Smallholders who feed cattle and horses from round bales often own a quad but no tractor. They need to fetch one bale at a time from the stack or the field, and they work alone. The product is a two-wheeled trailer for a single round bale, towed by a quad and loaded by hand power. It must pick the bale up from level ground where it lies, carry it over rough pasture and farm tracks, and set it down again.

The trailer stands outdoors all year and is used in mud and rain. It is sent to the buyer in parts and put together with ordinary spanners. While it travels, a positive lock must hold the load, so that nothing the user operates for loading stays under strain. The quad's tow ball is given: 50 mm to ISO 1103, its centre about 280 mm above the ground.

| Item | Target or limit |
|---|---|
| Yearly volume | 500 |
| Bale | 1.2 m across, 1.2 m long, up to 600 kg (5,900 N) |
| Strength | no permanent bending with that bale, centred |
| Hand force while loading | 200 N at most |
| Overall width | 2.0 m at most, for field gates |
| Empty mass | 90 kg aimed at, 125 kg at most |
| Longest packed piece | 1.6 m |
| Vertical force on the tow ball in travel | 600 N at most, up or down |
| Speed | 20 km/h |
| Gradient, straight up or down | 15° |

---

**Getting under a bale that lies on the ground**

The bale weighs 5,900 N and one person has 200 N to give, so the lift has to be geared. I first settle how the bale is held.

A ramp and a bed would work on paper, but the user would have to pass a rope round the bale and steady 600 kg on a slope. An open frame that straddles the bale, with a hoist above, would put the weight between the wheels. It needs straps under the bale, though, and its wheels must be reversed half-way along the bale. With 1,250 mm between the tyres, that leaves about 40 mm a side at their height over nearly 900 mm.

Two spears that slide under the bale's flanks need neither rope nor straps, and only the last 200 mm or so of the tyres comes beside the bale. They sit on a frame that hinges above the axle. Lowered, they lie near the ground; winched up, they tip the bale forward over the trailer.

I set the spears 780 mm apart and 60 mm thick. A 1.2 m bale then rests on them when their axes are 105 mm above the ground (600 − √(630² − 390²)). Level, they are at 84 mm, so they slip in freely. At 600 mm centres the same sum gives 46 mm, which leaves only 16 mm under the spears. Wider spacing makes the bale wedge them apart harder. At 780 mm each spear already takes 3.75 kN at 38° from vertical instead of 2.95 kN straight down.

**What the lift does to the winch**

The bale's centre lies 600 mm behind the legs, 672 mm behind the pivot. The mast's top is 955 mm above the pivot, and the rope passes about 0.9 m from the pivot. The rope's pull is 5,900 × 672 / 896 = 4.4 kN. On a drum of 35 mm radius with a 180 mm crank, direct drive would take 860 N at the hand. With 6.4:1 gearing it takes 135 N before friction. A mast half as tall would nearly double that and break the limit. I buy the winch, rated at 1,100 kg, with its own ratchet and load brake. A lift takes about 24 turns.

Raised, the mast leans 46° forward and stops against the rear corner of the winch frame's top rail. Two plates on the mast straddle the frame's rear strut, and a 12 mm pin passes under the strut. Uphill at 15° the pin holds about 3.9 kN, and the rope can go slack.

**The nose wants to rise**

A straight axle cannot pass through the bale, so the wheels stand ahead of it. As the lift begins, the bale pulls the ball up with 5,900 × 672 / 2,112 = 1.9 kN, or about 1.8 kN after the trailer's own nose weight. In travel the bale's centre is still 298 mm behind the axle, which gives 0.83 kN, or about 0.7 kN net. To bring this to zero the frame would have to lean about 70°, and the mast's top would come down into the winch frame. I stop at 46°, but the upward pull that remains is too much to accept.

**Tubes, sized where they are weakest**

All frame tubes are S355, with a yield point of 355 MPa. These are the stresses as the lift begins:

- Axle beam, 50 × 5 square: each wheel carries (5,900 + 1,070 + 1,800) / 2 = 4.4 kN, 475 mm outside the pivot lug. Over 11.2 cm³ that is 186 MPa.
- Tow beam, 50 × 5: 1.8 kN × 1,087 mm gives 174 MPa at the spine's mouth, and up to about 186 MPa at the bolt hole just inside it.
- Mast, 50 × 5: 4.1 kN across it, 446 mm above the braces' centreline, gives 164 MPa.
- Spear stub, 50 × 10 round: 3.75 kN × 545 mm gives 192 MPa at the gusset's end.
- Leg, 60 × 40 × 6: 2.95 kN × 620 mm gives 173 MPa. With the bale wedging the spears apart I estimate 240 MPa, still to be tested.

Two diagonals of 40 × 3 tube run from the axle to the spine. If a wheel snags with 4 kN, the axle would see 261 MPa at the spine without them; with them the bending peaks at their joints, at 89 MPa.

**Packing it under 1.6 m**

A one-piece drawbar would make the base frame about 2 m long. I split it into a 60 mm spine, welded to the axle, and a 50 mm tow beam that slides 210 mm into it. The beam has 2 mm of play in the bore. Two M10 bolts draw the spine's walls in until they grip it. The longest piece is then the 1,360 mm axle beam.

The winch frame stands partly on the spine and partly on the loose tow beam, so it has to be a separate weldment. Square U-bolts clamp its three feet. Bolts through the beam at the front foot would put holes close to its highest bending moment.

The spears come off too. Each slides over a stub that passes through the leg and is welded to both faces, and one M10 bolt holds it.

The pivots must tolerate two weldments that never match exactly. Each M16 bolt clamps a 16 mm bush to the axle lug, and the 10 mm tilt lug turns on the bush with 3 mm of float on either side.

**Making 500 a year**

No mould or die pays at this number. Tubes are sawn to plane cuts and mitres, and drilled where bolts, weld nuts or vents need it. Only the copes of spine and mast and the bores in the legs are milled. Lugs, feet and gussets are laser-cut; the lock plates are also bent. The frames are MIG-welded in jigs and powder-coated, so closed tubes get 8 mm vents. U-bolts and lock pin are bent rod, zinc-plated. The spear tips are turned.

I buy the winch, ball coupler, hubs, wheels and fasteners. The hubs come on 39 mm round shanks, which fit the axle beam's 40 mm bore. Two bolts a side clamp each shank and end in seats in it, so it cannot slide out.

**Putting it together**

Hubs go into the axle beam and are clamped. The tow beam is bolted into the spine and the coupler onto the beam, then the wheels go on. The winch frame is clamped down, the tilting frame is hinged on and pinned in its travel position, and the winch is bolted on and its rope hooked in. The winch bolts need a light hand, as the post is hollow. The spears go on last. All bolt heads and nuts are hexagons, so ordinary 16, 19 and 24 mm spanners do the whole job.

**Check against the brief**

The wheel shift, longer drawbar, props and brakes asked for below are not yet in the model that follows, and all four hold up its release.

- Bale size: met, but with only about 40 mm a side at tyre height, so the driver must back up straight. Moving the wheels back makes that gap about 410 mm long (200 + 210), and whether one person can still back in must be tried.
- Strength: met by calculation for a centred bale in a steady lift, with the leg highest at an estimated 240 MPa. It isn't shown for rough ground: in level travel the axle beam already stands at 162 MPa (3.83 kN × 475 mm / 11.2 cm³), so jolts of 2.2 times the weight would bring it to yield. The jolts at 20 km/h and the fatigue of the welds have to be worked out before release. The whole bale on one spear would bring that leg to an estimated 370 MPa, past its yield point, so the bale must be taken centrally.
- Hand force: 135 N before friction, an estimated 160 N with it; to be tested.
- Width: met, about 1,800 mm over the tyres.
- Empty mass: about 76 kg of made parts, 31 kg of bought units and 2 kg of fasteners make 109 kg. That is under the limit; the 90 kg target is missed, because of the thick walls in axle, tow beam, mast, legs and spears. The changes below add to it and have only 16 kg left under the limit, which stays open until they are worked out; I ask the buyer whether the 90 kg aim may go.
- Packed length: 1,360 mm as modelled, but open with the longer drawbar. That needs about 0.4 m more (2.32 × 0.7 / 0.6 − 2.32), which would bring the 1.2 m tow beam to the limit, so the spine must take part of it.
- Force on the ball: missed. It is about 0.7 kN upward on the level and 1.2 kN uphill at 15°, and 1.8 kN as the lift begins. The trailer must be loaded only when hitched to a braked quad whose rear stays down, and never unhitched loaded. The wheels must move back 210 mm (0.7 × 2,112 / 6.97), which leaves about 0.5 kN up or down at 15°, but 0.7 kN when the trailer's own brakes hold it (0.5 + 1.8 × 280 / 2,322). So the drawbar must be longer too; its length, the wheels' arms and the bale's room between the tyres have to be worked out. To keep the nose down in loading, or if someone unhitches it loaded, two fold-down props must stand more than 550 mm behind the axle beam, past the centre of weight as the lift begins. The base frame has nothing that far back, so what carries them there, past the tyres and clear of the bale, has to be worked out too.
- Tow ball: met. The socket sits at about 278 mm with the frame level.
- Lock in travel: met for steady load, by the pin. Even with the 3.9 kN at the middle of its 55 mm span it sees 315 MPa (3,900 × 55 / 4 / 170), under its yield point of 355 MPa. Jolts come on top, and belong in the sum still owed under strength.
- Speed: to be tested. The wheels are ordered for 450 kg at 20 km/h; they carry about 390 kg in level travel and 447 kg at the start of a lift, which is a thin margin.
- Gradient: missed. The lock and frame carry it, but the trailer has no brakes, so the quad must hold about 1.8 kN (709 kg × 9.81 × sin 15°) while the ball force above lifts its rear. Across such a slope the lower wheel would exceed its rating, so the driver must go straight up or down. Braked hubs must replace the plain ones, worked by the trailer's push downhill, but not in backing up to a bale, and by a lever in the driver's reach uphill; their size and mass have to be worked out.
- Outdoor life: to be tested. The pivots are steel on steel and need greasing by hand, and some tube ends stay open. I still have to settle how often to grease, and how to keep rust out of those tubes, before release.
- Volume: the processes suit 500 a year; not costed.

design.py (build123d, millimetres) builds the pieces and their assembly, and ends with product, the parts list, where each made piece names the folder of its shop programs. Its other words: bodies: what moves as one, the first standing still; joins: how the copies of a body hold; joints: a tree, each at 0 in the pose drawn; after: joints that move first; holds_by: the pair that keeps a setting, or hand, or load; stops: copies that meet at the end of a range; couples: gears, screws, belts and cables; rolls: how it runs on the floor; cables: drawn only; order: each copy with the way it comes from, and how far; show: about six seconds of the product at work; comes_out: pulls right out; slack: loose by nature, but captive; along: threaded on before the wire is fixed; bends: pressed aside as the other moves; in_place: wound, tied or threaded where it sits; carries: the load of its use; yearly: how many are made in a year; spec: the ratings, loads, sizes and flows of such a product. Part 1 of 2:

FILE: design.py
"""Round bale trailer for a quad: two spears on a tilting frame, raised by a hand winch."""
from collections import namedtuple
from math import acos, asin, atan2, cos, degrees, pi, radians, sin, tan

from build123d import *

# Trailer axes: origin in the middle of the axle beam, x forward, y to the left, z up.


def sind(a): return sin(radians(a))
def cosd(a): return cos(radians(a))
def tand(a): return tan(radians(a))
def polar(r, a): return Vector(r * cosd(a), r * sind(a))


# Hollow sections, and sawn lengths of them with the mitre at each end
Section = namedtuple("Section", "w h wall r")
Cut = namedtuple("Cut", "section length start end", defaults=(0, 0))
Bore = namedtuple("Bore", "at along d depth")
BOX_60, BOX_50, BOX_40 = Section(60, 60, 4, 8), Section(50, 50, 5, 8), Section(40, 40, 3, 6)  # the 50 box is hot-finished
HEAVY_40 = Section(40, 40, 4, 8)
BOX_60_40, LEG_BOX = Section(60, 40, 4, 8), Section(60, 40, 6, 9)  # the legs are hot-finished
PLATE, THIN_PLATE, LUG_T = 8, 5, 10
M10_HOLE, WASHER_T = 11, 2
VENT = 8  # lets air and water out of a tube that is welded shut
COPE, COPE_PLAY = 15, 1  # a tube that ends on a smaller one is notched to straddle it, and welded all round
SIDES = (-1, 1)  # right, left

# Base frame and tow beam
AXLE = Cut(BOX_50, 1360)
SPINE = Cut(BOX_60, 1015)
TOW_BEAM = Cut(BOX_50, 1200)
AXLE_FACE, SPINE_FACE, BEAM_FACE = BOX_50.w / 2, BOX_60.w / 2, BOX_50.w / 2
SPINE_X = AXLE_FACE - COPE
DIAGONAL_Y, DIAGONAL_ANGLE = 512, 31
DIAGONAL = Cut(BOX_40, (DIAGONAL_Y - SPINE_FACE) / sind(DIAGONAL_ANGLE), -DIAGONAL_ANGLE, 90 - DIAGONAL_ANGLE)
DIAGONAL_X = AXLE_FACE + DIAGONAL.length * cosd(DIAGONAL_ANGLE)  # where they meet the spine
BEAM_X = 815  # rear end of the tow beam inside the spine
BEAM_Z = BEAM_FACE + BOX_60.wall - SPINE_FACE  # the beam lies on the spine's floor; its bolts draw the roof down on it
BEAM_TOP = BEAM_Z + BEAM_FACE
BEAM_BOLT_X = (905, 995)
CLAMP_Y = [side * (AXLE.length / 2 - inset) for side in SIDES for inset in (25, 100)]  # stub axle clamp bolts
WELD_NUT_FLATS, WELD_NUT_H, WELD_NUT_HOLE, COLLAR_H = 17, 7, 12.5, 1  # DIN 929 M10; its collar centres it in the hole

# Tilt pivots: an M16 bolt clamps a bush to each axle lug, and the tilt lug turns on the greased bush
PIVOT_Z, PIVOT_HOLE, AXLE_LUG_W, TILT_LUG_W = 60, 16.5, 40, 46
AXLE_LUG_Y, PIVOT_WASHER_T = 287, 3
LUG_PLAY = 3  # on each side of a tilt lug: takes up the welding tolerance of both frames
BUSH_D, BUSH_WALL, BUSH_HOLE, BUSH_L = 25, 4, 25.5, LUG_T + 2 * LUG_PLAY
TILT_LUG_Y = AXLE_LUG_Y + LUG_T + LUG_PLAY  # outside the axle's lugs, which lean inward under load

# Winch frame, on three feet
RAIL_TOP, POST_X, FRONT_FOOT_X = 610, 563, 1108
STRUT_ANGLE, POST_LEAN = 48.5, 21
HALF = BOX_40.w / 2
RAIL_Z, REAR_SEAT, FRONT_SEAT = RAIL_TOP - HALF, SPINE_FACE + PLATE, BEAM_TOP + PLATE
REAR_MITRE, FRONT_MITRE = STRUT_ANGLE / 2, (90 - POST_LEAN) / 2
RAIL_REAR_X = POST_X - HALF - HALF * tand(REAR_MITRE)
RAIL_FRONT_X = FRONT_FOOT_X - (RAIL_Z - FRONT_SEAT) * tand(POST_LEAN)
REAR_FOOT_X = RAIL_REAR_X - (RAIL_Z - REAR_SEAT) / tand(STRUT_ANGLE)
STRUT = Cut(BOX_40, (RAIL_Z - REAR_SEAT) / sind(STRUT_ANGLE), STRUT_ANGLE - 90, REAR_MITRE)
RAIL = Cut(BOX_40, RAIL_FRONT_X - RAIL_REAR_X, -REAR_MITRE, FRONT_MITRE)
FRONT_POST = Cut(HEAVY_40, (RAIL_Z - FRONT_SEAT) / cosd(POST_LEAN), -FRONT_MITRE, POST_LEAN)
MIDDLE_POST = Cut(BOX_40, RAIL_Z - HALF - REAR_SEAT)
FOOT_L, REAR_FOOT_L, FOOT_W, FOOT_R = 52, 64, 100, 6
UBolt = namedtuple("UBolt", "tube span proud")  # proud of the tube's top; its bow lies flat under the tube
U_BOLT_D, U_BOLT_R, U_BOLT_THREAD = 10, 15, 40
SPINE_U, BEAM_U = UBolt(BOX_60, 74, 26), UBolt(BOX_50, 70, 36)  # wide enough for the washers to clear the posts' welds
U_BOLTS = [(REAR_FOOT_X, REAR_SEAT, SPINE_U), (POST_X, REAR_SEAT, SPINE_U), (FRONT_FOOT_X, FRONT_SEAT, BEAM_U)]

# Tilting frame: origin on the pivot axis, z up the mast, the spears along -x
FRAME_FRONT, MAST_TOP = 32, 955
FRAME_MIDDLE, BACK = FRAME_FRONT + LEG_BOX.h / 2, FRAME_FRONT + LEG_BOX.h
MAST_FRONT, MAST_BACK = FRAME_MIDDLE - BOX_50.w / 2, FRAME_MIDDLE + BOX_50.w / 2
MAST_FOOT = HEAVY_40.w / 2 - COPE
SPEAR_Y, SPEAR_Z, LEG_TOE = 390, -255, 36
KNEE_Z, LEG_ANGLE, BRACE_ANGLE = 325, 17, 45
KNEE_Y = SPEAR_Y - (KNEE_Z - SPEAR_Z) * tand(LEG_ANGLE)
KNEE_MITRE = (BRACE_ANGLE - LEG_ANGLE) / 2
CROSSBAR_Y = SPEAR_Y + SPEAR_Z * tand(LEG_ANGLE) - LEG_BOX.w / 2 / cosd(LEG_ANGLE)
MAST = Cut(BOX_50, MAST_TOP - MAST_FOOT)
CROSSBAR = Cut(HEAVY_40, 2 * CROSSBAR_Y, LEG_ANGLE, -LEG_ANGLE)
LEG = Cut(LEG_BOX, LEG_TOE + (KNEE_Z - SPEAR_Z) / cosd(LEG_ANGLE), 0, -KNEE_MITRE)
BRACE = Cut(BOX_60_40, (KNEE_Y - BOX_50.w / 2) / sind(BRACE_ANGLE), KNEE_MITRE, BRACE_ANGLE - 90)
EYE_REACH, EYE_HOLE = 70, 26
GUSSET_L, GUSSET_H = 55, 65  # along the stub and along the leg
GUSSET_SNIPE, GUSSET_HOLLOW = 7, 6  # the snipe clears the stub's weld, and the slightly hollow edge eases its toes

# Spears: they reach 800 behind the legs, for bales up to 1300 across; larger ones meet the tyres
STUB_D, STUB_WALL, STUB_L = 50, 10, 280
STUB_HOLE, STUB_PROUD = 50.5, 5  # the stub passes through the leg, and is welded to both of its faces; its bore drains the spear
STUB_ROOT = STUB_PROUD + LEG_BOX.h
STUB_HOLE_X = LEG_TOE + (STUB_HOLE - STUB_D) / 2  # it lies on the toe's side of the bore
SPEAR_D, SPEAR_WALL, SPEAR_L, SPEAR_GAP = 60, 4, 690, 70
SPEAR_BOLT = 135  # from the back of the leg
CONE_L, POINT_D = 40, 3
SPIGOT_D, SPIGOT_L, SPIGOT_CHAMFER = 50.5, 8, 1.5
BALE_WEIGHT, BALE_REACH = 5900, 600  # N, of 600 kg; its centre behind the frame

# Raised, the mast lies on the rear corner of the top rail; lowered, the legs meet the axle beam, unless the spears meet the ground first
CORNER = Vector(RAIL_REAR_X - HALF * tand(REAR_MITRE), RAIL_TOP - PIVOT_Z)
LEAN = degrees(atan2(CORNER.X, CORNER.Y) + asin(MAST_FRONT / CORNER.length))
HEEL = Vector(AXLE_FACE - BOX_50.r, AXLE_FACE - BOX_50.r + PIVOT_Z)
TRAVEL = LEAN + degrees(asin((FRAME_FRONT - BOX_50.r) / HEEL.length) - atan2(HEEL.X, HEEL.Y))

# Transport lock: the pin passes under the strut
LOCK_Z, LOCK_W, LOCK_START = 697, 40, 15
LOCK_HOLE, LOCK_PLAY = 13, 2
LOCK_FLAT, LOCK_FLARE, LOCK_TIP, LOCK_BEND_R, LOCK_CORNER = 108, 25, 18, 6, 8
PIN_D, PIN_SHANK, PIN_TIP_Y, PIN_R, PIN_BEND, PIN_HANDLE, PIN_CHAMFER = 12, 88, 46, 18, 70, 24, 1
CLIP_AT, CLIP_HOLE, CLIP_WIRE = 12, 3.5, 3
PIN_PULL, CLIP_PULL = 70, 45
STRUT_SLANT = 90 - STRUT_ANGLE - LEAN  # of the strut against the raised mast
LOCK_PIN_X = (LOCK_Z - CORNER.rotate(Axis.Z, LEAN).Y) * tand(STRUT_SLANT) - MAST_FRONT + (BOX_40.w + LOCK_PLAY + PIN_D / 2) / cosd(STRUT_SLANT)
LOCK_HOLE_X = MAST_BACK - LOCK_START + LOCK_PIN_X

# Wheels and hubs (bought)
TRACK, TYRE_D = 1524, 559  # over the knobs
CROWN_R, TREAD_R, TREAD_ARC, SHOULDER_R = 270, 200, 22, 88
TYRE_WALL = 10
KNOB, KNOB_H, KNOB_STEP, KNOB_ROWS, TREAD_PITCHES, SEAM = 24, 9, 28, 7, 20, 2
RIM_SEAT, RIM_LIP, RIM_W, RIM_WELL, RIM_T = 101, 115, 220, 82, 3  # 8 inch rim
DISC_T, DISC_BORE, WHEEL_PCD, WHEEL_BOLT = 4, 60, 100, 12
WHEEL_BOLT_L, SEAT_Z, SEAT_H, HUB_BOSS_T = 20, 1.5, 6, 20  # M12 x 1.5 on 60 degree cone seats
SHANK_D, SHANK_L, SPINDLE_D, HUB_D, HUB_FLANGE_D, HUB_FLANGE_T, HUB_L = 39, 200, 25, 66, 140, 14, 62
SHANK_SEAT = 8  # each clamp bolt ends in a hole so deep, and the shank can neither turn nor slide out
SHANK_SHIFT = AXLE_FACE - BOX_50.wall - SHANK_D / 2  # it bears on the tube's front wall, and at the mouth on its roof

# Hand winch (bought): origin at the top of the front post's face, z up the post
WINCH_W, WINCH_T = 88, 3
WINCH_SIDE = [(0, -26), (92, -26), (58, -148), (0, -152)]
WINCH_BOLT_Z = (-50, -134)
MODULE, GEAR_TEETH, PINION_TEETH, SHIFT, GEAR_Y, GEAR_T = 2, 64, 10, 0.4, -25, 10
DRUM_AT, MESH_ANGLE, TIE_AT = Vector(72, -44), 238, Vector(49, -137)
PINION_AT = DRUM_AT + polar(MODULE * (GEAR_TEETH + PINION_TEETH) / 2, MESH_ANGLE)
DRUM_BOLT_D, SHAFT_D, FLANGE_R, COIL_R, ROPE_D, ROPE_TURNS = 12, 14, 63, 35, 5, 10
CRANK_L, CRANK_W, CRANK_T, CRANK_HUB_Y, CRANK_Y, GRIP_L, GRIP_PIN = 180, 22, 6, 54, 84, 100, 10
CRANK_ANGLE = POST_LEAN
HOOK_R, HOOK_WIRE, HOOK_L, HOOK_ANGLE = 20, 11, 85, 19

# Ball coupler (bought): for a 50 mm ball to ISO 1103 and a 50 mm square beam
COUPLER_X, COUPLER_BOLT_X = 1878, (25, 115)
COUPLER_IN = 51  # across the channel and the socket
BALL_X, CHANNEL_L, SHELL_T, SKIRT, LIP = 234, 145, 3, 25, 4
HANDLE_X, HANDLE_Z, HANDLE_W, HANDLE_OPEN, RIVET_D = 188, 38.5, 22, 30, 8
COUPLER_Z, COUPLER_HALF = BEAM_TOP - COUPLER_IN / 2, COUPLER_IN / 2 + SHELL_T

# Unhitched, the trailer stands on its tyres and on the coupler's nose
NOSE = Vector(COUPLER_X + BALL_X + COUPLER_HALF + LIP - SHANK_SHIFT, SKIRT - COUPLER_Z + SHANK_SHIFT)
PITCH = degrees(asin(TYRE_D / 2 / NOSE.length) - atan2(NOSE.Y, NOSE.X))
TRAILER = Pos(0, 0, TYRE_D / 2) * Rot(0, 0, -90) * Rot(0, PITCH, 0) * Pos(-SHANK_SHIFT, 0, -SHANK_SHIFT)
TILT = TRAILER * Pos(0, 0, PIVOT_Z) * Rot(0, LEAN, 0)
WINCH = TRAILER * Pos(RAIL_FRONT_X + HALF * tand(FRONT_MITRE), 0, RAIL_TOP) * Rot(0, -POST_LEAN, 0)
COUPLER = TRAILER * Pos(COUPLER_X, 0, COUPLER_Z)
HOOK_X = EYE_REACH - MAST_BACK + EYE_HOLE / 2 + ((HOOK_R - HOOK_WIRE / 2) ** 2 - (PLATE / 2) ** 2) ** 0.5
HOOK = TILT * Pos(HOOK_X, 0, MAST_TOP + PLATE / 2) * Rot(0, HOOK_ANGLE - LEAN, 0)


def bores(section, places, y=0, z=0, d=M10_HOLE, through=True):
    """Cross holes at places along a tube, drilled from its face on the side y or z."""
    depth = (section.w if y else section.h) if through else section.wall
    return [Bore((x, y * section.w / 2, z * section.h / 2), (0, -y, -z), d, depth) for x in places]


AXLE_HOLES = bores(BOX_50, [AXLE.length / 2 + y for y in CLAMP_Y], y=1, d=WELD_NUT_HOLE, through=False)
SPINE_HOLES = bores(BOX_60, [x - SPINE_X for x in BEAM_BOLT_X], z=1) + bores(BOX_60, [DIAGONAL_X - SPINE_X], y=1, d=VENT)
BEAM_HOLES = bores(BOX_50, [x - BEAM_X for x in BEAM_BOLT_X] + [COUPLER_X + x - BEAM_X for x in COUPLER_BOLT_X], z=1)
POST_HOLES = bores(HEAVY_40, [-z - HALF * tand(FRONT_MITRE) for z in WINCH_BOLT_Z], y=1)
CROSSBAR_HOLES = bores(HEAVY_40, [CROSSBAR_Y], y=1, d=VENT)
STUB_HOLES = [Bore((STUB_ROOT + SPEAR_BOLT, STUB_D / 2, 0), (0, -1, 0), M10_HOLE, STUB_D)]
SPEAR_HOLES = [Bore((SPEAR_BOLT - SPEAR_GAP, SPEAR_D / 2, 0), (0, -1, 0), M10_HOLE, SPEAR_D)]

BASE = (Align.CENTER, Align.CENTER, Align.MIN)


# ---- Tubes: each lies along x, mitred about z

def box_tube(cut, holes=(), straddles=None):
    """With straddles, its start is coped over a tube of that section, which runs along y."""
    w, h, wall, r = cut.section
    with BuildPart() as tube:
        with BuildSketch(Plane.YZ.offset(-w)):
            RectangleRounded(w, h, r)
            RectangleRounded(w - 2 * wall, h - 2 * wall, r - wall, mode=Mode.SUBTRACT)
        extrude(amount=cut.length + 2 * w)
        split(bisect_by=Plane((0, 0, 0), z_dir=polar(1, -cut.start)), keep=Keep.TOP)
        split(bisect_by=Plane((cut.length, 0, 0), z_dir=polar(1, -cut.end)), keep=Keep.BOTTOM)
        for hole in holes:
            with Locations(Plane(hole.at, z_dir=hole.along)):
                Cylinder(hole.d / 2, hole.depth, align=BASE, mode=Mode.SUBTRACT)
        if straddles:
            with BuildSketch(Plane.XZ):
                RectangleRounded(2 * COPE, straddles.h + COPE_PLAY, straddles.r)
            extrude(amount=w, both=True, mode=Mode.SUBTRACT)
    return tube.part


def make_axle_beam(): return box_tube(AXLE, AXLE_HOLES)
def make_spine(): return box_tube(SPINE, SPINE_HOLES, straddles=AXLE.section)
def make_diagonal(): return box_tube(DIAGONAL)
def make_tow_beam(): return box_tube(TOW_BEAM, BEAM_HOLES)
def make_strut(): return box_tube(STRUT)
def make_top_rail(): return box_tube(RAIL)
def make_front_post(): return box_tube(FRONT_POST, POST_HOLES)
def make_middle_post(): return box_tube(MIDDLE_POST)
def make_mast(): return box_tube(MAST, straddles=CROSSBAR.section)
def make_crossbar(): return box_tube(CROSSBAR, CROSSBAR_HOLES)
def make_leg(): return box_tube(LEG, bores(LEG_BOX, [STUB_HOLE_X], z=1, d=STUB_HOLE))
def make_brace(): return box_tube(BRACE)


def round_tube(d, wall, length, holes=()):
    with BuildPart() as tube:
        with BuildSketch(Plane.YZ):
            Circle(d / 2)
            Circle(d / 2 - wall, mode=Mode.SUBTRACT)
        extrude(amount=length)
        for hole in holes:
            with Locations(Plane(hole.at, z_dir=hole.along)):
                Hole(hole.d / 2)
    return tube.part


def make_spear_stub(): return round_tube(STUB_D, STUB_WALL, STUB_L, STUB_HOLES)
def make_spear_tube(): return round_tube(SPEAR_D, SPEAR_WALL, SPEAR_L, SPEAR_HOLES)
def make_pivot_bush(): return round_tube(BUSH_D, BUSH_WALL, BUSH_L)


def make_spear_tip():
    with BuildPart() as tip:
        Cone(SPEAR_D / 2, POINT_D / 2, CONE_L, align=BASE)
        with BuildSketch():
            Circle(SPIGOT_D / 2)
        extrude(amount=-SPIGOT_L)
        chamfer(tip.faces().sort_by(Axis.Z)[0].edges(), SPIGOT_CHAMFER)
    return tip.part


# ---- Plates: each lies on z = 0

def eye(width, reach, hole, thickness):
    """A round-ended plate with its hole at the origin and its root at x = -reach."""
    with BuildPart() as plate:
        with BuildSketch():
            Rectangle(reach, width, align=(Align.MAX, Align.CENTER))
            Circle(width / 2)
            Circle(hole / 2, mode=Mode.SUBTRACT)
        extrude(amount=thickness)
    return plate.part


def make_axle_lug(): return eye(AXLE_LUG_W, PIVOT_Z - AXLE_FACE, PIVOT_HOLE, LUG_T)
def make_tilt_lug(): return eye(TILT_LUG_W, FRAME_FRONT, BUSH_HOLE, LUG_T)
def make_eye_plate(): return eye(BOX_50.w, EYE_REACH, EYE_HOLE, PLATE)


def foot(length, u_bolt):
    with BuildPart() as plate:
        with BuildSketch():
            RectangleRounded(length, FOOT_W, FOOT_R)
            Circle(VENT / 2, mode=Mode.SUBTRACT)
            with Locations(*[(0, side * u_bolt.span / 2) for side in SIDES]):
                Circle(M10_HOLE / 2, mode=Mode.SUBTRACT)
        extrude(amount=PLATE)
    return plate.part


def make_rear_foot(): return foot(REAR_FOOT_L, SPINE_U)
def make_middle_foot(): return foot(FOOT_L, SPINE_U)
def make_front_foot(): return foot(FOOT_L, BEAM_U)


def make_gusset():
    with BuildPart() as gusset:
        with BuildSketch():
            with BuildLine():
                root = Polyline((GUSSET_L, 0), (GUSSET_SNIPE, 0), (0, GUSSET_SNIPE), (0, GUSSET_H))
                SagittaArc(root @ 0, root @ 1, GUSSET_HOLLOW)
            make_face()
        extrude(amount=PLATE)
    return gusset.part


def make_lock_plate():
    """Its flared end leads the strut in."""
    with BuildPart() as plate:
        with BuildSketch():
            Rectangle(LOCK_FLAT, LOCK_W, align=(Align.MIN, Align.CENTER))
            with Locations((LOCK_HOLE_X, 0)):
                Circle(LOCK_HOLE / 2, mode=Mode.SUBTRACT)
        extrude(amount=THIN_PLATE)
        revolve(plate.faces().sort_by(Axis.X)[-1], Axis((LOCK_FLAT, 0, THIN_PLATE + LOCK_BEND_R), (0, -1, 0)), LOCK_FLARE)
        tip = Axis((0, 0, 0), (cosd(LOCK_FLARE), 0, sind(LOCK_FLARE)))
        extrude(plate.faces().sort_by(tip)[-1], LOCK_TIP, dir=tip.direction)
        fillet(plate.faces().sort_by(tip)[-1].edges().group_by(SortBy.LENGTH)[0], LOCK_CORNER)
    return plate.part


# ---- Bent rod

def u_bolt(u):
    """The top of the tube lies on z = 0."""
    y, z = u.span / 2, -u.tube.h - U_BOLT_D / 2
    with BuildPart() as bolt:
        with BuildLine() as path:
            FilletPolyline((0, -y, u.proud), (0, -y, z), (0, y, z), (0, y, u.proud), radius=U_BOLT_R)
        with BuildSketch(Plane((0, -y, u.proud))):
            Circle(U_BOLT_D / 2)
        sweep(path=path.line)
    return bolt.part


def make_spine_u_bolt(): return u_bolt(SPINE_U)
def make_beam_u_bolt(): return u_bolt(BEAM_U)


def make_lock_pin():
    """Along x from its tip; the handle bends toward +y."""
    with BuildPart() as pin:
        with BuildLine() as path:
            Line((0, 0), (PIN_SHANK, 0))
            bend = JernArc((PIN_SHANK, 0), (1, 0), PIN_R, PIN_BEND)
            PolarLine(bend @ 1, PIN_HANDLE, PIN_BEND)
        with BuildSketch(Plane.YZ):
            Circle(PIN_D / 2)
        sweep(path=path.line)
        chamfer(pin.faces().filter_by(GeomType.PLANE).edges(), PIN_CHAMFER)
        with Locations(Plane.XZ * Pos(CLIP_AT, 0)):
            Cylinder(CLIP_HOLE / 2, 2 * PIN_D, mode=Mode.SUBTRACT)
    return pin.part

# ---- Bought units

def make_tyre():
    """Axis along z. One pitch of the tread has two staggered lines of knobs, which shrink toward the side walls."""
    bead, arc = RIM_W / 2 - RIM_T, 360 / TREAD_PITCHES

    def tread(depth):
        with BuildLine(mode=Mode.PRIVATE) as line:
            middle = JernArc((CROWN_R - depth, 0), (0, 1), TREAD_R - depth, TREAD_ARC)
            JernArc(middle @ 1, middle % 1, SHOULDER_R - depth, 90 - TREAD_ARC)
        return line.wire()

    outside, inside = tread(0), tread(TYRE_WALL)
    with BuildPart() as pitch:
        with BuildSketch(Plane.XZ):
            with BuildLine():
                add([outside, inside])
                TangentArc(outside @ 1, (RIM_LIP, bead), tangent=outside % 1)
                Polyline((RIM_LIP, bead), (RIM_SEAT, bead), (RIM_SEAT, bead - TYRE_WALL), (RIM_LIP, bead - TYRE_WALL), inside @ 1)
                Line(inside @ 0, outside @ 0)
            make_face()
            mirror(about=Plane.XZ)
            with Locations((CROWN_R, 0)):
                Rectangle(SEAM, SEAM)
        revolve(axis=Axis.Z, revolution_arc=arc)
        for row in range(-KNOB_ROWS, KNOB_ROWS):
            u, side = abs(row + 0.5) * KNOB_STEP / outside.length, -1 if row < 0 else 1
            spot, slope = outside @ u, outside % u
            seat = Plane((spot.X, 0, side * spot.Y), x_dir=(0, 1, 0), z_dir=(slope.Y, 0, -side * slope.X))
            with Locations(Rot(0, 0, (row % 2 + 0.5) * arc / 2) * seat.location):
                Box(KNOB * spot.X / CROWN_R, KNOB, 2 * KNOB_H * spot.X / CROWN_R)
    skin = pitch.faces() - pitch.faces().filter_by(GeomType.PLANE).sort_by(SortBy.AREA)[-2:]
    return Solid(Shell([Rot(0, 0, k * arc) * face for k in range(TREAD_PITCHES) for face in skin]))


def cone_seat():
    with BuildPart(mode=Mode.PRIVATE) as seat:
        with Locations((0, 0, SEAT_Z)):
            Cone(WHEEL_BOLT / 2, WHEEL_BOLT / 2 + SEAT_H * tand(30), SEAT_H, align=BASE)
    return seat.part

def make_wheel_bolt():
    """The hub's face lies on z = 0."""
    with BuildPart() as bolt:
        add(cone_seat())
        add(Pos(0, 0, SEAT_Z + SEAT_H) * hexagon(19, 10))
        with BuildSketch(Plane.XY.offset(SEAT_Z)):
            Circle(WHEEL_BOLT / 2)
        extrude(amount=-WHEEL_BOLT_L)
    return bolt.part


def make_rim():
    """Axis along z, outer side up; the disc's inner face lies on z = 0."""
    edge = RIM_W / 2
    inner = [(RIM_WELL, 0), (RIM_WELL, 40), (RIM_SEAT - 8, 52), (RIM_SEAT - 8, 72), (RIM_SEAT - RIM_T, 78), (RIM_SEAT - RIM_T, edge - 4), (RIM_SEAT + 1, edge), (RIM_LIP, edge)]
    outer = [(RIM_LIP, edge - RIM_T), (RIM_SEAT, edge - RIM_T), (RIM_SEAT, 77), (RIM_SEAT - 5, 71), (RIM_SEAT - 5, 51), (RIM_WELL + RIM_T, 39), (RIM_WELL + RIM_T, 0)]
    with BuildPart() as rim:
        with BuildSketch(Plane.XZ):
            Polygon(*inner, *outer, align=None)
            mirror(about=Plane.XZ)
        revolve(axis=Axis.Z)
        with BuildSketch():
            Circle(RIM_WELL + 1)
            Circle(DISC_BORE / 2, mode=Mode.SUBTRACT)
        extrude(amount=DISC_T)
        with PolarLocations(WHEEL_PCD / 2, 4, 45):
            Cylinder(13, SEAT_H, align=BASE)
            Cylinder(WHEEL_BOLT / 2 + 0.5, SEAT_H, align=BASE, mode=Mode.SUBTRACT)
            add(cone_seat(), mode=Mode.SUBTRACT)
        with Locations(Pos(RIM_WELL + 6, 0, 46) * Rot(0, -40, 0)):  # air valve
            Cylinder(4.5, 30, align=BASE)
    return rim.part


SPINDLE = [(0, -HUB_L), (SPINDLE_D / 2, -HUB_L), (SPINDLE_D / 2, 8), (19, 8), (19, 22), (0, 22)]  # with bearings and castle nut


def make_stub_axle():
    """Axis along z; the seats for the clamp bolts face -x."""
    with BuildPart() as stub:
        with BuildSketch(Plane.XZ):
            Polygon(*SPINDLE, align=None)
        revolve(axis=Axis.Z)
        with BuildSketch(Plane.XY.offset(-HUB_L)):
            Circle(SHANK_D / 2)
        extrude(amount=-SHANK_L)
        with BuildSketch(Plane.YZ.offset(-SHANK_D / 2)):
            with Locations(*[(0, y - TRACK / 2) for y in CLAMP_Y if y > 0]):
                Circle(M10_HOLE / 2)
        extrude(amount=SHANK_SEAT, mode=Mode.SUBTRACT)
    return stub.part


def make_hub():
    """The wheel lies on z = 0."""
    with BuildPart() as hub:
        with BuildSketch():
            Circle(HUB_FLANGE_D / 2)
        extrude(amount=-HUB_FLANGE_T)
        with PolarLocations(WHEEL_PCD / 2, 4, 45):
            Cylinder(WHEEL_BOLT + 1, HUB_BOSS_T, align=(Align.CENTER, Align.CENTER, Align.MAX))
            Hole(WHEEL_BOLT / 2)
        with BuildSketch():
            Circle(HUB_D / 2)
        extrude(amount=0.1 - HUB_L)
        Cylinder(DISC_BORE / 2 - 0.25, 10, align=BASE)
        Cylinder(25, 38, align=BASE)  # dust cap
        fillet(hub.faces().sort_by(Axis.Z)[-1].edges(), 5)
        with BuildSketch(Plane.XZ):
            Polygon(*SPINDLE, align=None)
            offset(amount=0.05, kind=Kind.INTERSECTION)
            split(bisect_by=Plane.YZ)
        revolve(axis=Axis.Z, mode=Mode.SUBTRACT)
    return hub.part


def gear_outline(teeth, shift):
    """Involute teeth of 20 degrees, the first on +x."""
    pitch = MODULE * teeth / 2
    base, root, tip = pitch * cosd(20), pitch + MODULE * (shift - 1.25), pitch + MODULE * (shift + 1)

    def flank(r):
        a = acos(min(base / r, 1))
        return degrees((pi / 2 + 2 * shift * tand(20) - 0.04) / teeth + tand(20) - radians(20) - tan(a) + a)

    radii = (root, (root + tip) / 2, tip)
    with BuildSketch() as outline:
        with BuildLine():
            for k in range(teeth):
                rise, fall = ([polar(r, 360 * k / teeth + side * flank(r)) for r in radii] for side in SIDES)
                ThreePointArc(*rise)
                Line(rise[-1], fall[-1])
                ThreePointArc(*fall)
                Line(fall[0], polar(root, 360 * (k + 1) / teeth - flank(root)))
        make_face()
    return outline.sketch


def at_y(y):
    """A sketch plane across the winch or coupler; extrusions run toward -y."""
    return Plane.XZ.offset(-y)


def make_winch_frame():
    wide = WINCH_W / 2
    with BuildPart() as frame:
        with BuildSketch(Plane.XZ) as side:
            Polygon(*WINCH_SIDE, align=None)
            fillet(side.vertices().sort_by(Axis.X)[2:], 10)
        extrude(amount=wide, both=True)
        with BuildSketch():
            RectangleRounded(300, WINCH_W, 2 * WINCH_T, align=(Align.MIN, Align.CENTER))
            with Locations((WINCH_T, 0)):
                RectangleRounded(300, WINCH_W - 2 * WINCH_T, WINCH_T, align=(Align.MIN, Align.CENTER), mode=Mode.SUBTRACT)
        extrude(amount=-200, mode=Mode.INTERSECT)
        for end in SIDES:
            with Locations(Pos(0, end * wide) * Rot(-90 * end, 0, 0)):
                with Locations((PINION_AT.X, -end * PINION_AT.Y)):  # bearing boss
                    Cone(19, 14, 5, align=BASE)
                with Locations((DRUM_AT.X, -end * DRUM_AT.Y)):
                    add(hexagon(17, 7))
                with Locations((TIE_AT.X, -end * TIE_AT.Y)):
                    add(hexagon(13, 6))
        with BuildSketch(Plane.XZ):
            with Locations(DRUM_AT):
                Circle(DRUM_BOLT_D / 2)
            with Locations(TIE_AT):
                Circle(5.5)
        extrude(amount=wide, both=True)
        with Locations(Plane.XZ * Pos(PINION_AT)):
            Hole(SHAFT_D / 2 + 0.05)
        with Locations(*[Plane.YZ * Pos(0, z) for z in WINCH_BOLT_Z]):
            Cylinder(M10_HOLE / 2, 4 * WINCH_T, mode=Mode.SUBTRACT)
    return frame.part


def make_winch_drum():
    """Axis along y, with its gear and the wound rope."""
    inner, near = WINCH_W / 2 - WINCH_T - 0.2, GEAR_Y + GEAR_T / 2
    first, last = near + WINCH_T, near + WINCH_T + ROPE_TURNS * ROPE_D
    with BuildPart() as drum:
        with BuildSketch():
            Polygon((0, -inner), (9, -inner), (9, near + 8), (30, near + 8), (42, near), (FLANGE_R - 4, near), (FLANGE_R - 4, first), (44, first), (COIL_R, first + 6),
                    (COIL_R, last), (FLANGE_R, last), (FLANGE_R, last + WINCH_T), (9, last + WINCH_T), (9, inner), (0, inner), align=None)
            with Locations(*[(COIL_R, last - (k + 0.6) * ROPE_D) for k in range(ROPE_TURNS - 1)]):
                Circle(ROPE_D / 2 - 0.1)
        revolve(axis=Axis.Y)
        with BuildSketch(at_y(near)):
            add(gear_outline(GEAR_TEETH, -SHIFT), rotation=MESH_ANGLE + 180 / GEAR_TEETH)
            Circle(42, mode=Mode.SUBTRACT)
        extrude(amount=GEAR_T)
        with BuildSketch(at_y(near - GEAR_T)):  # rivets
            with PolarLocations(51, 6, 5):
                Circle(3.5)
        extrude(amount=2)
        with Locations(Plane.XZ):
            Hole(DRUM_BOLT_D / 2 + 0.05)
    return drum.part


def make_winch_crank():
    """Pinion shaft along y, with the load brake and the crank, which points to -z."""
    inner = WINCH_W / 2 - WINCH_T - 0.2
    with BuildPart() as crank:
        with BuildSketch(Plane.YZ):
            with BuildLine():
                Polyline((CRANK_HUB_Y, CRANK_W), (CRANK_HUB_Y, -25), (CRANK_Y, -55), (CRANK_Y, -CRANK_L - CRANK_W))
                offset(amount=CRANK_T / 2)
            make_face()
        extrude(amount=CRANK_W, both=True)
        with BuildSketch(Plane.XZ):
            SlotCenterPoint((0, -CRANK_L / 2), (0, 0), CRANK_W)
        extrude(amount=-2 * CRANK_Y, mode=Mode.INTERSECT)
        with BuildSketch(at_y(CRANK_HUB_Y)):
            Circle(SHAFT_D / 2)
        extrude(amount=CRANK_HUB_Y + WINCH_W / 2 + 8)
        with Locations(Pos(0, CRANK_HUB_Y + CRANK_T / 2) * Rot(-90, 0, 0)):
            add(hexagon(18, 10))
        with BuildSketch(at_y(GEAR_Y + GEAR_T / 2 - 0.5)):
            add(gear_outline(PINION_TEETH, SHIFT), rotation=MESH_ANGLE + 180 + CRANK_ANGLE)
        extrude(amount=GEAR_Y + GEAR_T / 2 - 0.5 + inner)
        with BuildSketch(at_y(28)):  # load brake
            Circle(20)
        extrude(amount=12)
        with BuildSketch(at_y(CRANK_Y - CRANK_T)):
            with Locations((0, -CRANK_L)):
                Circle(GRIP_PIN / 2)
        extrude(amount=-GRIP_L)
    return crank.part


def make_winch_grip():
    with BuildPart() as grip:
        with BuildSketch(Plane.XZ):
            with BuildLine():
                Polyline((12, 8), (14, 6), (14, 0), (GRIP_PIN / 2, 0), (GRIP_PIN / 2, GRIP_L - 6), (0, GRIP_L - 6), (0, GRIP_L), (14, GRIP_L), (17, GRIP_L - 3), (17, GRIP_L - 10), (13.5, GRIP_L - 15))
                ThreePointArc((13.5, GRIP_L - 15), (16, GRIP_L / 2), (12, 8))
            make_face()
        revolve(axis=Axis.Z)
        with BuildSketch(Plane.XY.offset(12)):  # flutes
            with PolarLocations(17, 8):
                Circle(2.5)
        extrude(amount=GRIP_L - 27, mode=Mode.SUBTRACT)
    return grip.part


def make_hook():
    """Origin in the middle of its bow; the rope is swaged on at x = HOOK_L."""
    with BuildPart() as hook:
        with BuildLine(Plane.XZ) as path:
            bow = CenterArc((0, 0), HOOK_R, 75, 200)
            TangentArc(bow @ 1, (42, -3), tangent=bow % 1)
        with BuildSketch(Plane(path.line @ 0, z_dir=path.line % 0)):
            Circle(HOOK_WIRE / 2)
        sweep(path=path.line)
        with BuildSketch(Plane.XZ):  # belly
            with Locations((12, -21)):
                Ellipse(22, 8, rotation=14)
        extrude(amount=3.5, both=True)
        with Locations(Plane.XZ * Pos(50, 0)):
            Torus(10, 4)
        with BuildSketch(Plane.XZ):  # latch
            Polygon((2, 19), (44, 6), (45, 8), (3, 21), align=None)
        extrude(amount=3, both=True)
        with BuildSketch(Plane.YZ.offset(HOOK_L)):  # ferrule
            Circle(ROPE_D)
        extrude(amount=-26, taper=3)
    return hook.part


def coupler_form(half, corner):
    """A channel that blends into the dome over the ball."""
    def arch(x, radius):
        with BuildSketch(Plane.YZ.offset(x)) as section:
            Polygon((-half, -SKIRT), (half, -SKIRT), (half, half), (-half, half), align=None)
            fillet(section.vertices().group_by(Axis.Y)[-1], radius)
        return section.sketch

    with BuildPart() as form:
        extrude(arch(0, corner), CHANNEL_L)
        loft([arch(CHANNEL_L, corner), arch(BALL_X, half - 1)])
        revolve(split(arch(BALL_X, half - 1), Plane.XZ, mode=Mode.PRIVATE), Axis((BALL_X, 0, 0), (0, 0, 1)), 180)
    return form.part


def make_coupler():
    """Origin at its rear end, in the middle of the channel."""
    half = COUPLER_HALF
    with BuildPart() as shell:
        add(coupler_form(half, 2 * SHELL_T))
        with BuildSketch(Plane.XY.offset(-SKIRT)):
            Rectangle(BALL_X, 2 * (half + LIP), align=(Align.MIN, Align.CENTER))
            with Locations((BALL_X, 0)):
                Circle(half + LIP)
        extrude(amount=SHELL_T)
        add(coupler_form(COUPLER_IN / 2, SHELL_T), mode=Mode.SUBTRACT)
        with BuildSketch(Plane.XZ):
            Polygon((160, 0), (199, -20), (208, -20), (200, 0), (200, 12), (160, 12), align=None)
        extrude(amount=COUPLER_IN / 2 + 1, both=True)
        for side in SIDES:
            with BuildSketch(at_y(side * half)):  # slot in which the jaw's pin slides
                SlotCenterPoint((178, 2), (172, 2), RIVET_D)
            extrude(amount=SHELL_T - 1, both=True, mode=Mode.SUBTRACT)
        with BuildSketch(Plane.XZ):  # rivets
            with Locations((172, 2), (200, 2)):
                Circle(6)
        extrude(amount=half + 2, both=True)
        with BuildSketch(Plane.XZ):  # lug for the handle
            SlotCenterPoint((HANDLE_X, HANDLE_Z - 3), (HANDLE_X, HANDLE_Z), 12)
        extrude(amount=HANDLE_W / 2 - SHELL_T - 0.2, both=True)
        with Locations(Plane.XZ * Pos(HANDLE_X, HANDLE_Z)):
            Cylinder(RIVET_D / 2, HANDLE_W + 4)
        with Locations(*[(x, 0, half) for x in COUPLER_BOLT_X]):
            Hole(M10_HOLE / 2, 2 * SHELL_T)
        with Locations((157, 0, half)):  # button that shows that the ball is home
            Cylinder(5, 2 * SHELL_T)
    return shell.part


def make_coupler_handle():
    """Drawn shut, its pivot at the origin."""
    low = COUPLER_HALF - HANDLE_Z
    with BuildPart() as handle:
        with BuildSketch(Plane.XZ) as side:
            Polygon((-20, low), (10, low), (16, 52), (-102, 80), (-109, 70), (-22, 39), align=None)
            fillet(side.vertices().sort_by(Axis.X)[-1], 20)
            fillet(side.vertices().group_by(Axis.Y)[0].sort_by(Axis.X)[-1], 9.8)
            fillet(side.vertices().sort_by_distance((-22, 39))[0], 12)
        extrude(amount=HANDLE_W / 2, both=True)
        fillet(handle.edges().filter_by(Axis.Y, reverse=True), 2)
        with BuildSketch(Plane.XZ):
            Polygon((-30, low), (7, low), (10, 36), (0, 50), (-125, 80), align=None)
        extrude(amount=HANDLE_W / 2 - SHELL_T, both=True, mode=Mode.SUBTRACT)
        with Locations(Plane.XZ):
            Hole(RIVET_D / 2 + 0.05)
        with Locations(Plane.XZ * Pos(-96, 71)):  # eye at its end
            Hole(2.5)
        with Locations(Plane.XZ * Pos(-2, 38), Plane.XZ * Pos(-6, 22)):  # rivets of the safety catch
            Cylinder(RIVET_D / 2, HANDLE_W + 4)
    return handle.part


# ---- Standard parts

HEX = {10: (16, 6.4, 8.4, 11.4), 16: (24, 10, 14.8, 19.6)}  # across flats; height of head, nut, lock nut


def hexagon(flats, height):
    with BuildPart(mode=Mode.PRIVATE) as prism:
        with BuildSketch():
            RegularPolygon(flats / 2, 6, major_radius=False)
        extrude(amount=height)
    return prism.part


def make_bolt(d, length):
    with BuildPart() as bolt:
        add(hexagon(*HEX[d][:2]))
        Cylinder(d / 2, length, align=(Align.CENTER, Align.CENTER, Align.MAX))
    return bolt.part


def make_nut(d, lock=False):
    flats, _, plain, tall = HEX[d]
    with BuildPart() as nut:
        add(hexagon(flats, plain))
        if lock:
            with Locations((0, 0, plain)):
                Cone(0.47 * flats, 0.4 * flats, tall - plain, align=BASE)
        Hole(d / 2)
    return nut.part


def make_weld_nut():
    with BuildPart() as nut:
        add(hexagon(WELD_NUT_FLATS, WELD_NUT_H))
        with BuildSketch():
            Circle(WELD_NUT_HOLE / 2 - 0.05)
        extrude(amount=-COLLAR_H)
        Hole(5)
    return nut.part


def make_washer(bore, outside, thickness):
    with BuildPart() as washer:
        Cylinder(outside / 2, thickness, align=BASE)
        Hole(bore / 2)
    return washer.part


def make_clip():
    """The straight leg lies along x through the pin; the wavy leg grips its side."""
    reach = (PIN_D + CLIP_WIRE) / 2
    with BuildPart() as clip:
        with BuildLine() as path:
            Line((-20, 0), (32, 0))
            ring = JernArc((32, 0), (1, 0), 8, 215)
            hump = CenterArc((0, 0), reach, 55, 70)
            neck = Spline(ring @ 1, hump @ 0, tangents=(ring % 1, hump % 0))
            JernArc(hump @ 1, hump % 1, 6, -75)
        with BuildSketch(Plane.YZ.offset(-20)):
            Circle(CLIP_WIRE / 2)
        sweep(path=path.line)
    return clip.part


# ---- Places

def at(frame, x=0, y=0, z=0):
    return tuple((frame * Pos(x, y, z)).position)


def way(frame, x=0, y=0, z=0):
    return tuple(Vector(at(frame, x, y, z)) - frame.position)


def outward(side):
    """Turns z toward that side of the trailer."""
    return Rot(-90 * side, 0, 0)


UP, TURNED, FLIPS = Rot(90, 0, 0), Rot(180, 0, 0), (Rot(180, 0, 0), Rot(0, 0, 0))
UPRIGHT = TRAILER * UP  # x forward, y up: the plane of the winch frame
A_FRAME = [TILT * Pos(-FRAME_MIDDLE, 0, 0) * Plane(z_dir=(side, 0, 0), x_dir=(0, side, 0), origin=(0, 0, 0)).location for side in SIDES]
SPEARS = [TILT * Pos(-BACK, side * SPEAR_Y, SPEAR_Z) * Rot(0, 0, 180) for side in SIDES]
WHEELS = [TRAILER * Pos(SHANK_SHIFT, side * TRACK / 2, SHANK_SHIFT) * outward(side) for side in SIDES]
PIVOTS = [TRAILER * Pos(0, side * (TILT_LUG_Y + BUSH_L / 2), PIVOT_Z) * outward(side) for side in SIDES]
CLAMPS = [TRAILER * Pos(-AXLE_FACE, y, 0) * Rot(0, -90, 0) for y in CLAMP_Y]
U_SEATS = [TRAILER * Pos(x, side * u.span / 2, z) for x, z, u in U_BOLTS for side in SIDES]
SPEAR_SEATS = [TILT * Pos(-BACK - SPEAR_BOLT, side * (SPEAR_Y + SPEAR_D / 2), SPEAR_Z) * outward(side) for side in SIDES]
LOCK_PIN = TILT * Pos(LOCK_PIN_X, PIN_TIP_Y, LOCK_Z) * Rot(0, 90 - LEAN, 0) * Rot(0, 0, -90)
CLIP = LOCK_PIN * Pos(CLIP_AT, 0, 0) * Plane((0, 0, 0), x_dir=(0, -1, 0), z_dir=(-1, 0, 0)).location
CRANK = WINCH * Pos(PINION_AT.X, 0, PINION_AT.Y) * Rot(0, CRANK_ANGLE, 0)

# Through bolts with a washer at each end: the face under the head, and the grip
BEAM_BOLTS = [(TRAILER * Pos(x, 0, SPINE_FACE), BOX_60.h) for x in BEAM_BOLT_X]
COUPLER_BOLTS = [(COUPLER * Pos(x, 0, COUPLER_HALF), BOX_50.h + SHELL_T) for x in COUPLER_BOLT_X]
WINCH_BOLTS = [(WINCH * Pos(-BOX_40.w, 0, z) * Rot(0, -90, 0), BOX_40.w + WINCH_T) for z in WINCH_BOLT_Z]
HEAD_SEATS = [seat for seat, _ in BEAM_BOLTS + COUPLER_BOLTS + WINCH_BOLTS]
NUT_SEATS = [seat * Pos(0, 0, -grip) * TURNED for seat, grip in BEAM_BOLTS + COUPLER_BOLTS + WINCH_BOLTS] + U_SEATS
ON_WASHER = Pos(0, 0, WASHER_T)
PIVOT_GRIP = BUSH_L + LUG_T

if __name__ == "__main__":
    diagonal, leg, brace, gusset = make_diagonal(), make_leg(), make_brace(), make_gusset()
    axle_lug, tilt_lug, lock_plate = make_axle_lug(), make_tilt_lug(), make_lock_plate()
    stub, spear_tube, spear_tip = make_spear_stub(), make_spear_tube(), make_spear_tip()
    tyre, rim, hub, stub_axle = make_tyre(), make_rim(), make_hub(), make_stub_axle()
    washer, lock_nut, m10x80 = make_washer(10.5, 20, WASHER_T), make_nut(10, lock=True), make_bolt(10, 80)
    pivot_washer, wheel_bolt = make_washer(17, 30, PIVOT_WASHER_T), make_wheel_bolt()
    assembly = Compound(children=[
        TRAILER * Pos(0, -AXLE.length / 2) * Rot(0, 0, 90) * make_axle_beam(),  # Axle beam-1
        TRAILER * Pos(SPINE_X, 0) * make_spine(),  # Spine-1
        *[TRAILER * flip * Pos(AXLE_FACE, DIAGONAL_Y) * Rot(0, 0, -DIAGONAL_ANGLE) * diagonal for flip in FLIPS],  # Diagonal
        *[TRAILER * Pos(0, side * AXLE_LUG_Y + LUG_T / 2, PIVOT_Z) * UP * Rot(0, 0, 90) * axle_lug for side in SIDES],  # Axle lug
        *[seat * make_weld_nut() for seat in CLAMPS],  # Weld nut
        TRAILER * Pos(BEAM_X, 0, BEAM_Z) * make_tow_beam(),  # Tow beam-1
        UPRIGHT * Pos(REAR_FOOT_X, REAR_SEAT) * Rot(0, 0, STRUT_ANGLE) * make_strut(),  # Strut-1
        UPRIGHT * Pos(RAIL_REAR_X, RAIL_Z) * make_top_rail(),  # Top rail-1
        UPRIGHT * Pos(RAIL_FRONT_X, RAIL_Z) * Rot(0, 0, POST_LEAN - 90) * make_front_post(),  # Front post-1
        UPRIGHT * Pos(POST_X, REAR_SEAT) * Rot(0, 0, 90) * make_middle_post(),  # Middle post-1
        TRAILER * Pos(REAR_FOOT_X, 0, REAR_SEAT - PLATE) * make_rear_foot(),  # Rear foot-1
        TRAILER * Pos(POST_X, 0, REAR_SEAT - PLATE) * make_middle_foot(),  # Middle foot-1

        TRAILER * Pos(FRONT_FOOT_X, 0, FRONT_SEAT - PLATE) * make_front_foot(),  # Front foot-1
        *[TRAILER * Pos(x, 0, SPINE_FACE) * make_spine_u_bolt() for x in (REAR_FOOT_X, POST_X)],  # Spine U-bolt
        TRAILER * Pos(FRONT_FOOT_X, 0, BEAM_TOP) * make_beam_u_bolt(),  # Beam U-bolt-1
        TILT * Pos(-FRAME_MIDDLE, 0, MAST_FOOT) * Rot(0, -90, 0) * make_mast(),  # Mast-1
        A_FRAME[1] * Pos(-CROSSBAR_Y, 0) * make_crossbar(),  # Crossbar-1
        *[half * Pos(SPEAR_Y, SPEAR_Z) * Rot(0, 0, 90 + LEG_ANGLE) * Pos(-LEG_TOE, 0) * leg for half in A_FRAME],  # Leg
        *[half * Pos(KNEE_Y, KNEE_Z) * Rot(0, 0, 90 + BRACE_ANGLE) * brace for half in A_FRAME],  # Brace
        *[TILT * Pos(0, side * TILT_LUG_Y + LUG_T / 2, 0) * UP * tilt_lug for side in SIDES],  # Tilt lug
        *[seat * Rot(0, 90, 0) * make_pivot_bush() for seat in PIVOTS],  # Pivot bush
        TILT * Pos(EYE_REACH - MAST_BACK, 0, MAST_TOP) * make_eye_plate(),  # Eye plate-1

        *[TILT * Pos(LOCK_START - MAST_BACK, side * BOX_50.w / 2, LOCK_Z) * outward(side) * lock_plate for side in SIDES],  # Lock plate
        *[spear * Pos(-STUB_ROOT, 0) * stub for spear in SPEARS],  # Spear stub
        *[spear * Rot(90 - side * LEG_ANGLE, 0, 0) * Pos(0, STUB_D / 2, -PLATE / 2) * gusset for side, spear in zip(SIDES, SPEARS)],  # Gusset
        *[spear * Pos(SPEAR_GAP, 0) * spear_tube for spear in SPEARS],  # Spear tube
        *[spear * Pos(SPEAR_GAP + SPEAR_L, 0) * Rot(0, 90, 0) * spear_tip for spear in SPEARS],  # Spear tip
        LOCK_PIN * make_lock_pin(),  # Lock pin-1
        CLIP * make_clip(),  # Spring clip-1
        *[wheel * stub_axle for wheel in WHEELS],  # Stub axle
        *[wheel * hub for wheel in WHEELS],  # Hub
        *[wheel * rim for wheel in WHEELS],  # Rim
        *[wheel * tyre for wheel in WHEELS],  # Tyre
        WINCH * make_winch_frame(),  # Winch frame-1
        WINCH * Pos(DRUM_AT.X, 0, DRUM_AT.Y) * make_winch_drum(),  # Winch drum-1
        CRANK * make_winch_crank(),  # Winch crank-1
        CRANK * Pos(0, CRANK_Y + CRANK_T / 2, -CRANK_L) * outward(1) * make_winch_grip(),  # Winch grip-1
        HOOK * make_hook(),  # Hook-1
        COUPLER * make_coupler(),  # Coupler-1
        COUPLER * Pos(HANDLE_X, 0, HANDLE_Z) * Rot(0, HANDLE_OPEN, 0) * make_coupler_handle(),  # Coupler handle-1
        *[wheel * spot * wheel_bolt for wheel in WHEELS for spot in PolarLocations(WHEEL_PCD / 2, 4, 45)],  # Wheel bolt
        *[seat * Pos(0, 0, 40 - BOX_50.wall - 2 * SHANK_SHIFT - SHANK_SEAT) * make_bolt(10, 40) for seat in CLAMPS],  # Clamp bolt
        *[seat * Pos(0, 0, WELD_NUT_H) * make_nut(10) for seat in CLAMPS],  # Jam nut
        *[seat * ON_WASHER * m10x80 for seat, _ in BEAM_BOLTS],  # Beam bolt
        *[seat * ON_WASHER * make_bolt(10, 70) for seat, _ in COUPLER_BOLTS],  # Coupler bolt
        *[seat * ON_WASHER * make_bolt(10, 60) for seat, _ in WINCH_BOLTS],  # Winch bolt
        *[seat * m10x80 for seat in SPEAR_SEATS],  # Spear bolt
        *[seat * washer for seat in NUT_SEATS + HEAD_SEATS],  # Washer
        *[seat * ON_WASHER * lock_nut for seat in NUT_SEATS],  # Lock nut
        *[seat * Pos(0, 0, -SPEAR_D) * TURNED * lock_nut for seat in SPEAR_SEATS],  # Lock nut
        *[seat * Pos(0, 0, PIVOT_WASHER_T) * make_bolt(16, 55) for seat in PIVOTS],  # Pivot bolt
        *[seat * Pos(0, 0, z) * pivot_washer for seat in PIVOTS for z in (0, -PIVOT_GRIP - PIVOT_WASHER_T)],  # Pivot washer
        *[seat * Pos(0, 0, -PIVOT_GRIP - PIVOT_WASHER_T) * TURNED * make_nut(16, lock=True) for seat in PIVOTS],  # Pivot nut
    ])


# ---- The product

def copies(name, last=2, first=1):
    return [f"{name}-{n}" for n in range(first, last + 1)]


def made(names, finish, material="structural steel S355"):
    return {name: {"folder": name.lower().replace(" ", "_").replace("-", "_"), "material": material, "finish": finish} for name in names}


def unit(name, finish, grams, material="steel", **more):
    return {"bought": name, "finish": finish, "material": material, "grams": grams, **more}


def put(names, frame, x=0, y=0, z=0, travel=100):
    return {"put": [names] if isinstance(names, str) else names, "from": way(frame, x, y, z), "travel": travel}


def bolts_in(name, first, **side):
    """Two through bolts, with the washers under their heads; first is the number of the first one's nut."""
    return [put(copies("Washer", len(NUT_SEATS) + first + 1, len(NUT_SEATS) + first), **side), put(copies(name), **side)]


def nuts_on(first, last, **side):
    return [put(copies(name, last, first), **side) for name in ("Washer", "Lock nut")]


BLACK, RED, ZINC = "#1b1e26 paint", "#e8142d paint", "zinc steel"
WINCH_UNIT = "hand winch 1100 kg, 6.4:1, with ratchet, load brake and 5 mm steel rope"
HUB_UNIT = "trailer hub 4 x 100 on 39 mm round stub axle with two bolt seats, 500 kg"
WHEEL_UNIT = "wheel 22x11-8, knobby tyre on steel rim, 4 x 100, 450 kg at 20 km/h"
COUPLER_UNIT = "ball coupler 750 kg for 50 mm ball and 50 mm square beam"
TILT_FRAME = ["Crossbar-1", "Mast-1", "Eye plate-1", *[c for name in ("Leg", "Brace", "Tilt lug", "Lock plate", "Spear stub", "Gusset") for c in copies(name)]]
WINCH_PARTS = ["Winch frame-1", "Winch drum-1", "Winch crank-1", "Winch grip-1"]
NUMBERED = list(zip((1, 2), SIDES))

# The rope that is paid out between raised and lowered, and the crank's turns for it
DRUM_CENTRE = Vector(at(WINCH, DRUM_AT.X, 0, DRUM_AT.Y))
HOOK_LOWERED = Vector(at(TILT * Rot(0, -TRAVEL, 0), HOOK_X, 0, MAST_TOP))
ROPE_TRAVEL = (HOOK_LOWERED - DRUM_CENTRE).length - (HOOK.position - DRUM_CENTRE).length
DRUM_TRAVEL = degrees(ROPE_TRAVEL / COIL_R)
CRANK_TRAVEL = DRUM_TRAVEL * GEAR_TEETH / PINION_TEETH
ROPE_START = polar(COIL_R, 90 - HOOK_ANGLE - POST_LEAN) + DRUM_AT
LEFT, RIGHT = way(TRAILER, y=1), way(TRAILER, y=-1)

product = {
    "name": "Round bale trailer with hand winch",
    "yearly": 500,
    "pieces": {
        **made(["Axle beam", "Spine", "Diagonal", "Axle lug", "Tow beam", "Strut", "Top rail", "Front post", "Middle post", "Rear foot", "Middle foot",
                "Front foot", "Mast", "Crossbar", "Leg", "Brace", "Tilt lug", "Eye plate", "Spear stub", "Gusset"], BLACK),
        **made(["Lock plate"], BLACK, "mild steel S235"),
        **made(["Spear tube", "Spear tip"], RED),
        **made(["Spine U-bolt", "Beam U-bolt", "Lock pin", "Pivot bush"], ZINC),
        "Weld nut": unit("hexagon weld nut DIN 929 M10", BLACK, 9, threads=[{"male": False, "d": 10, "pitch": 1.5, "from": [0, 0, -COLLAR_H], "to": [0, 0, WELD_NUT_H]}]),
        "Spring clip": unit("spring clip DIN 11024, 3 mm", ZINC, 7, "spring steel", flexible=True),
        "Stub axle": unit(HUB_UNIT, BLACK, 2200),
        "Hub": unit(HUB_UNIT, BLACK, 2300, "cast iron", threads=[
            {"male": False, "d": WHEEL_BOLT, "pitch": 1.5, "from": at(spot), "to": at(spot, z=-HUB_BOSS_T)} for spot in PolarLocations(WHEEL_PCD / 2, 4, 45)]),
        "Wheel bolt": unit("wheel bolt M12 x 1.5 x 20, 60 degree cone, 10.9", ZINC, 45, threads=[
            {"male": True, "d": WHEEL_BOLT, "pitch": 1.5, "from": [0, 0, SEAT_Z], "to": [0, 0, SEAT_Z - WHEEL_BOLT_L]}]),
        "Rim": unit(WHEEL_UNIT, "#c6cad2 paint", 3000),
        "Tyre": unit(WHEEL_UNIT, "black rubber", 5500, "rubber"),
        "Winch frame": unit(WINCH_UNIT, ZINC, 1000),
        "Winch drum": unit(WINCH_UNIT, ZINC, 1700),
        "Winch crank": unit(WINCH_UNIT, ZINC, 600),
        "Winch grip": unit(WINCH_UNIT, "black plastic", 50, "PP"),
        "Hook": unit("eye hook with latch, 1 t, swaged on the winch rope", ZINC, 150),
        "Coupler": unit(COUPLER_UNIT, ZINC, 1200),
        "Coupler handle": unit(COUPLER_UNIT, ZINC, 200),
        **{name: {"bought": size} for name, size in {
            "Clamp bolt": "ISO4017 M10x40", "Jam nut": "ISO4032 M10", "Beam bolt": "ISO4017 M10x80",
            "Coupler bolt": "ISO4017 M10x70", "Winch bolt": "ISO4017 M10x60", "Spear bolt": "ISO4017 M10x80", "Washer": "ISO7089 M10",
            "Lock nut": "ISO7040 M10", "Pivot bolt": "ISO4017 M16x55", "Pivot washer": "ISO7089 M16", "Pivot nut": "ISO7040 M16"}.items()},
    },
    "bodies": {
        "chassis": ["Axle beam-1"],
        "tilting frame": TILT_FRAME + copies("Spear tube") + copies("Spear tip") + copies("Spear bolt") + copies("Lock nut", 14, 13),
        "lock pin": ["Lock pin-1"], "clip": ["Spring clip-1"], "hook": ["Hook-1"],
        "drum": ["Winch drum-1"], "handle": ["Coupler handle-1"],
        "crank": ["Winch crank-1", "Winch grip-1"],
        **{f"wheel {n}": [f"Hub-{n}", f"Rim-{n}", f"Tyre-{n}", *copies("Wheel bolt", 4 * n, 4 * n - 3)] for n in (1, 2)},
    },
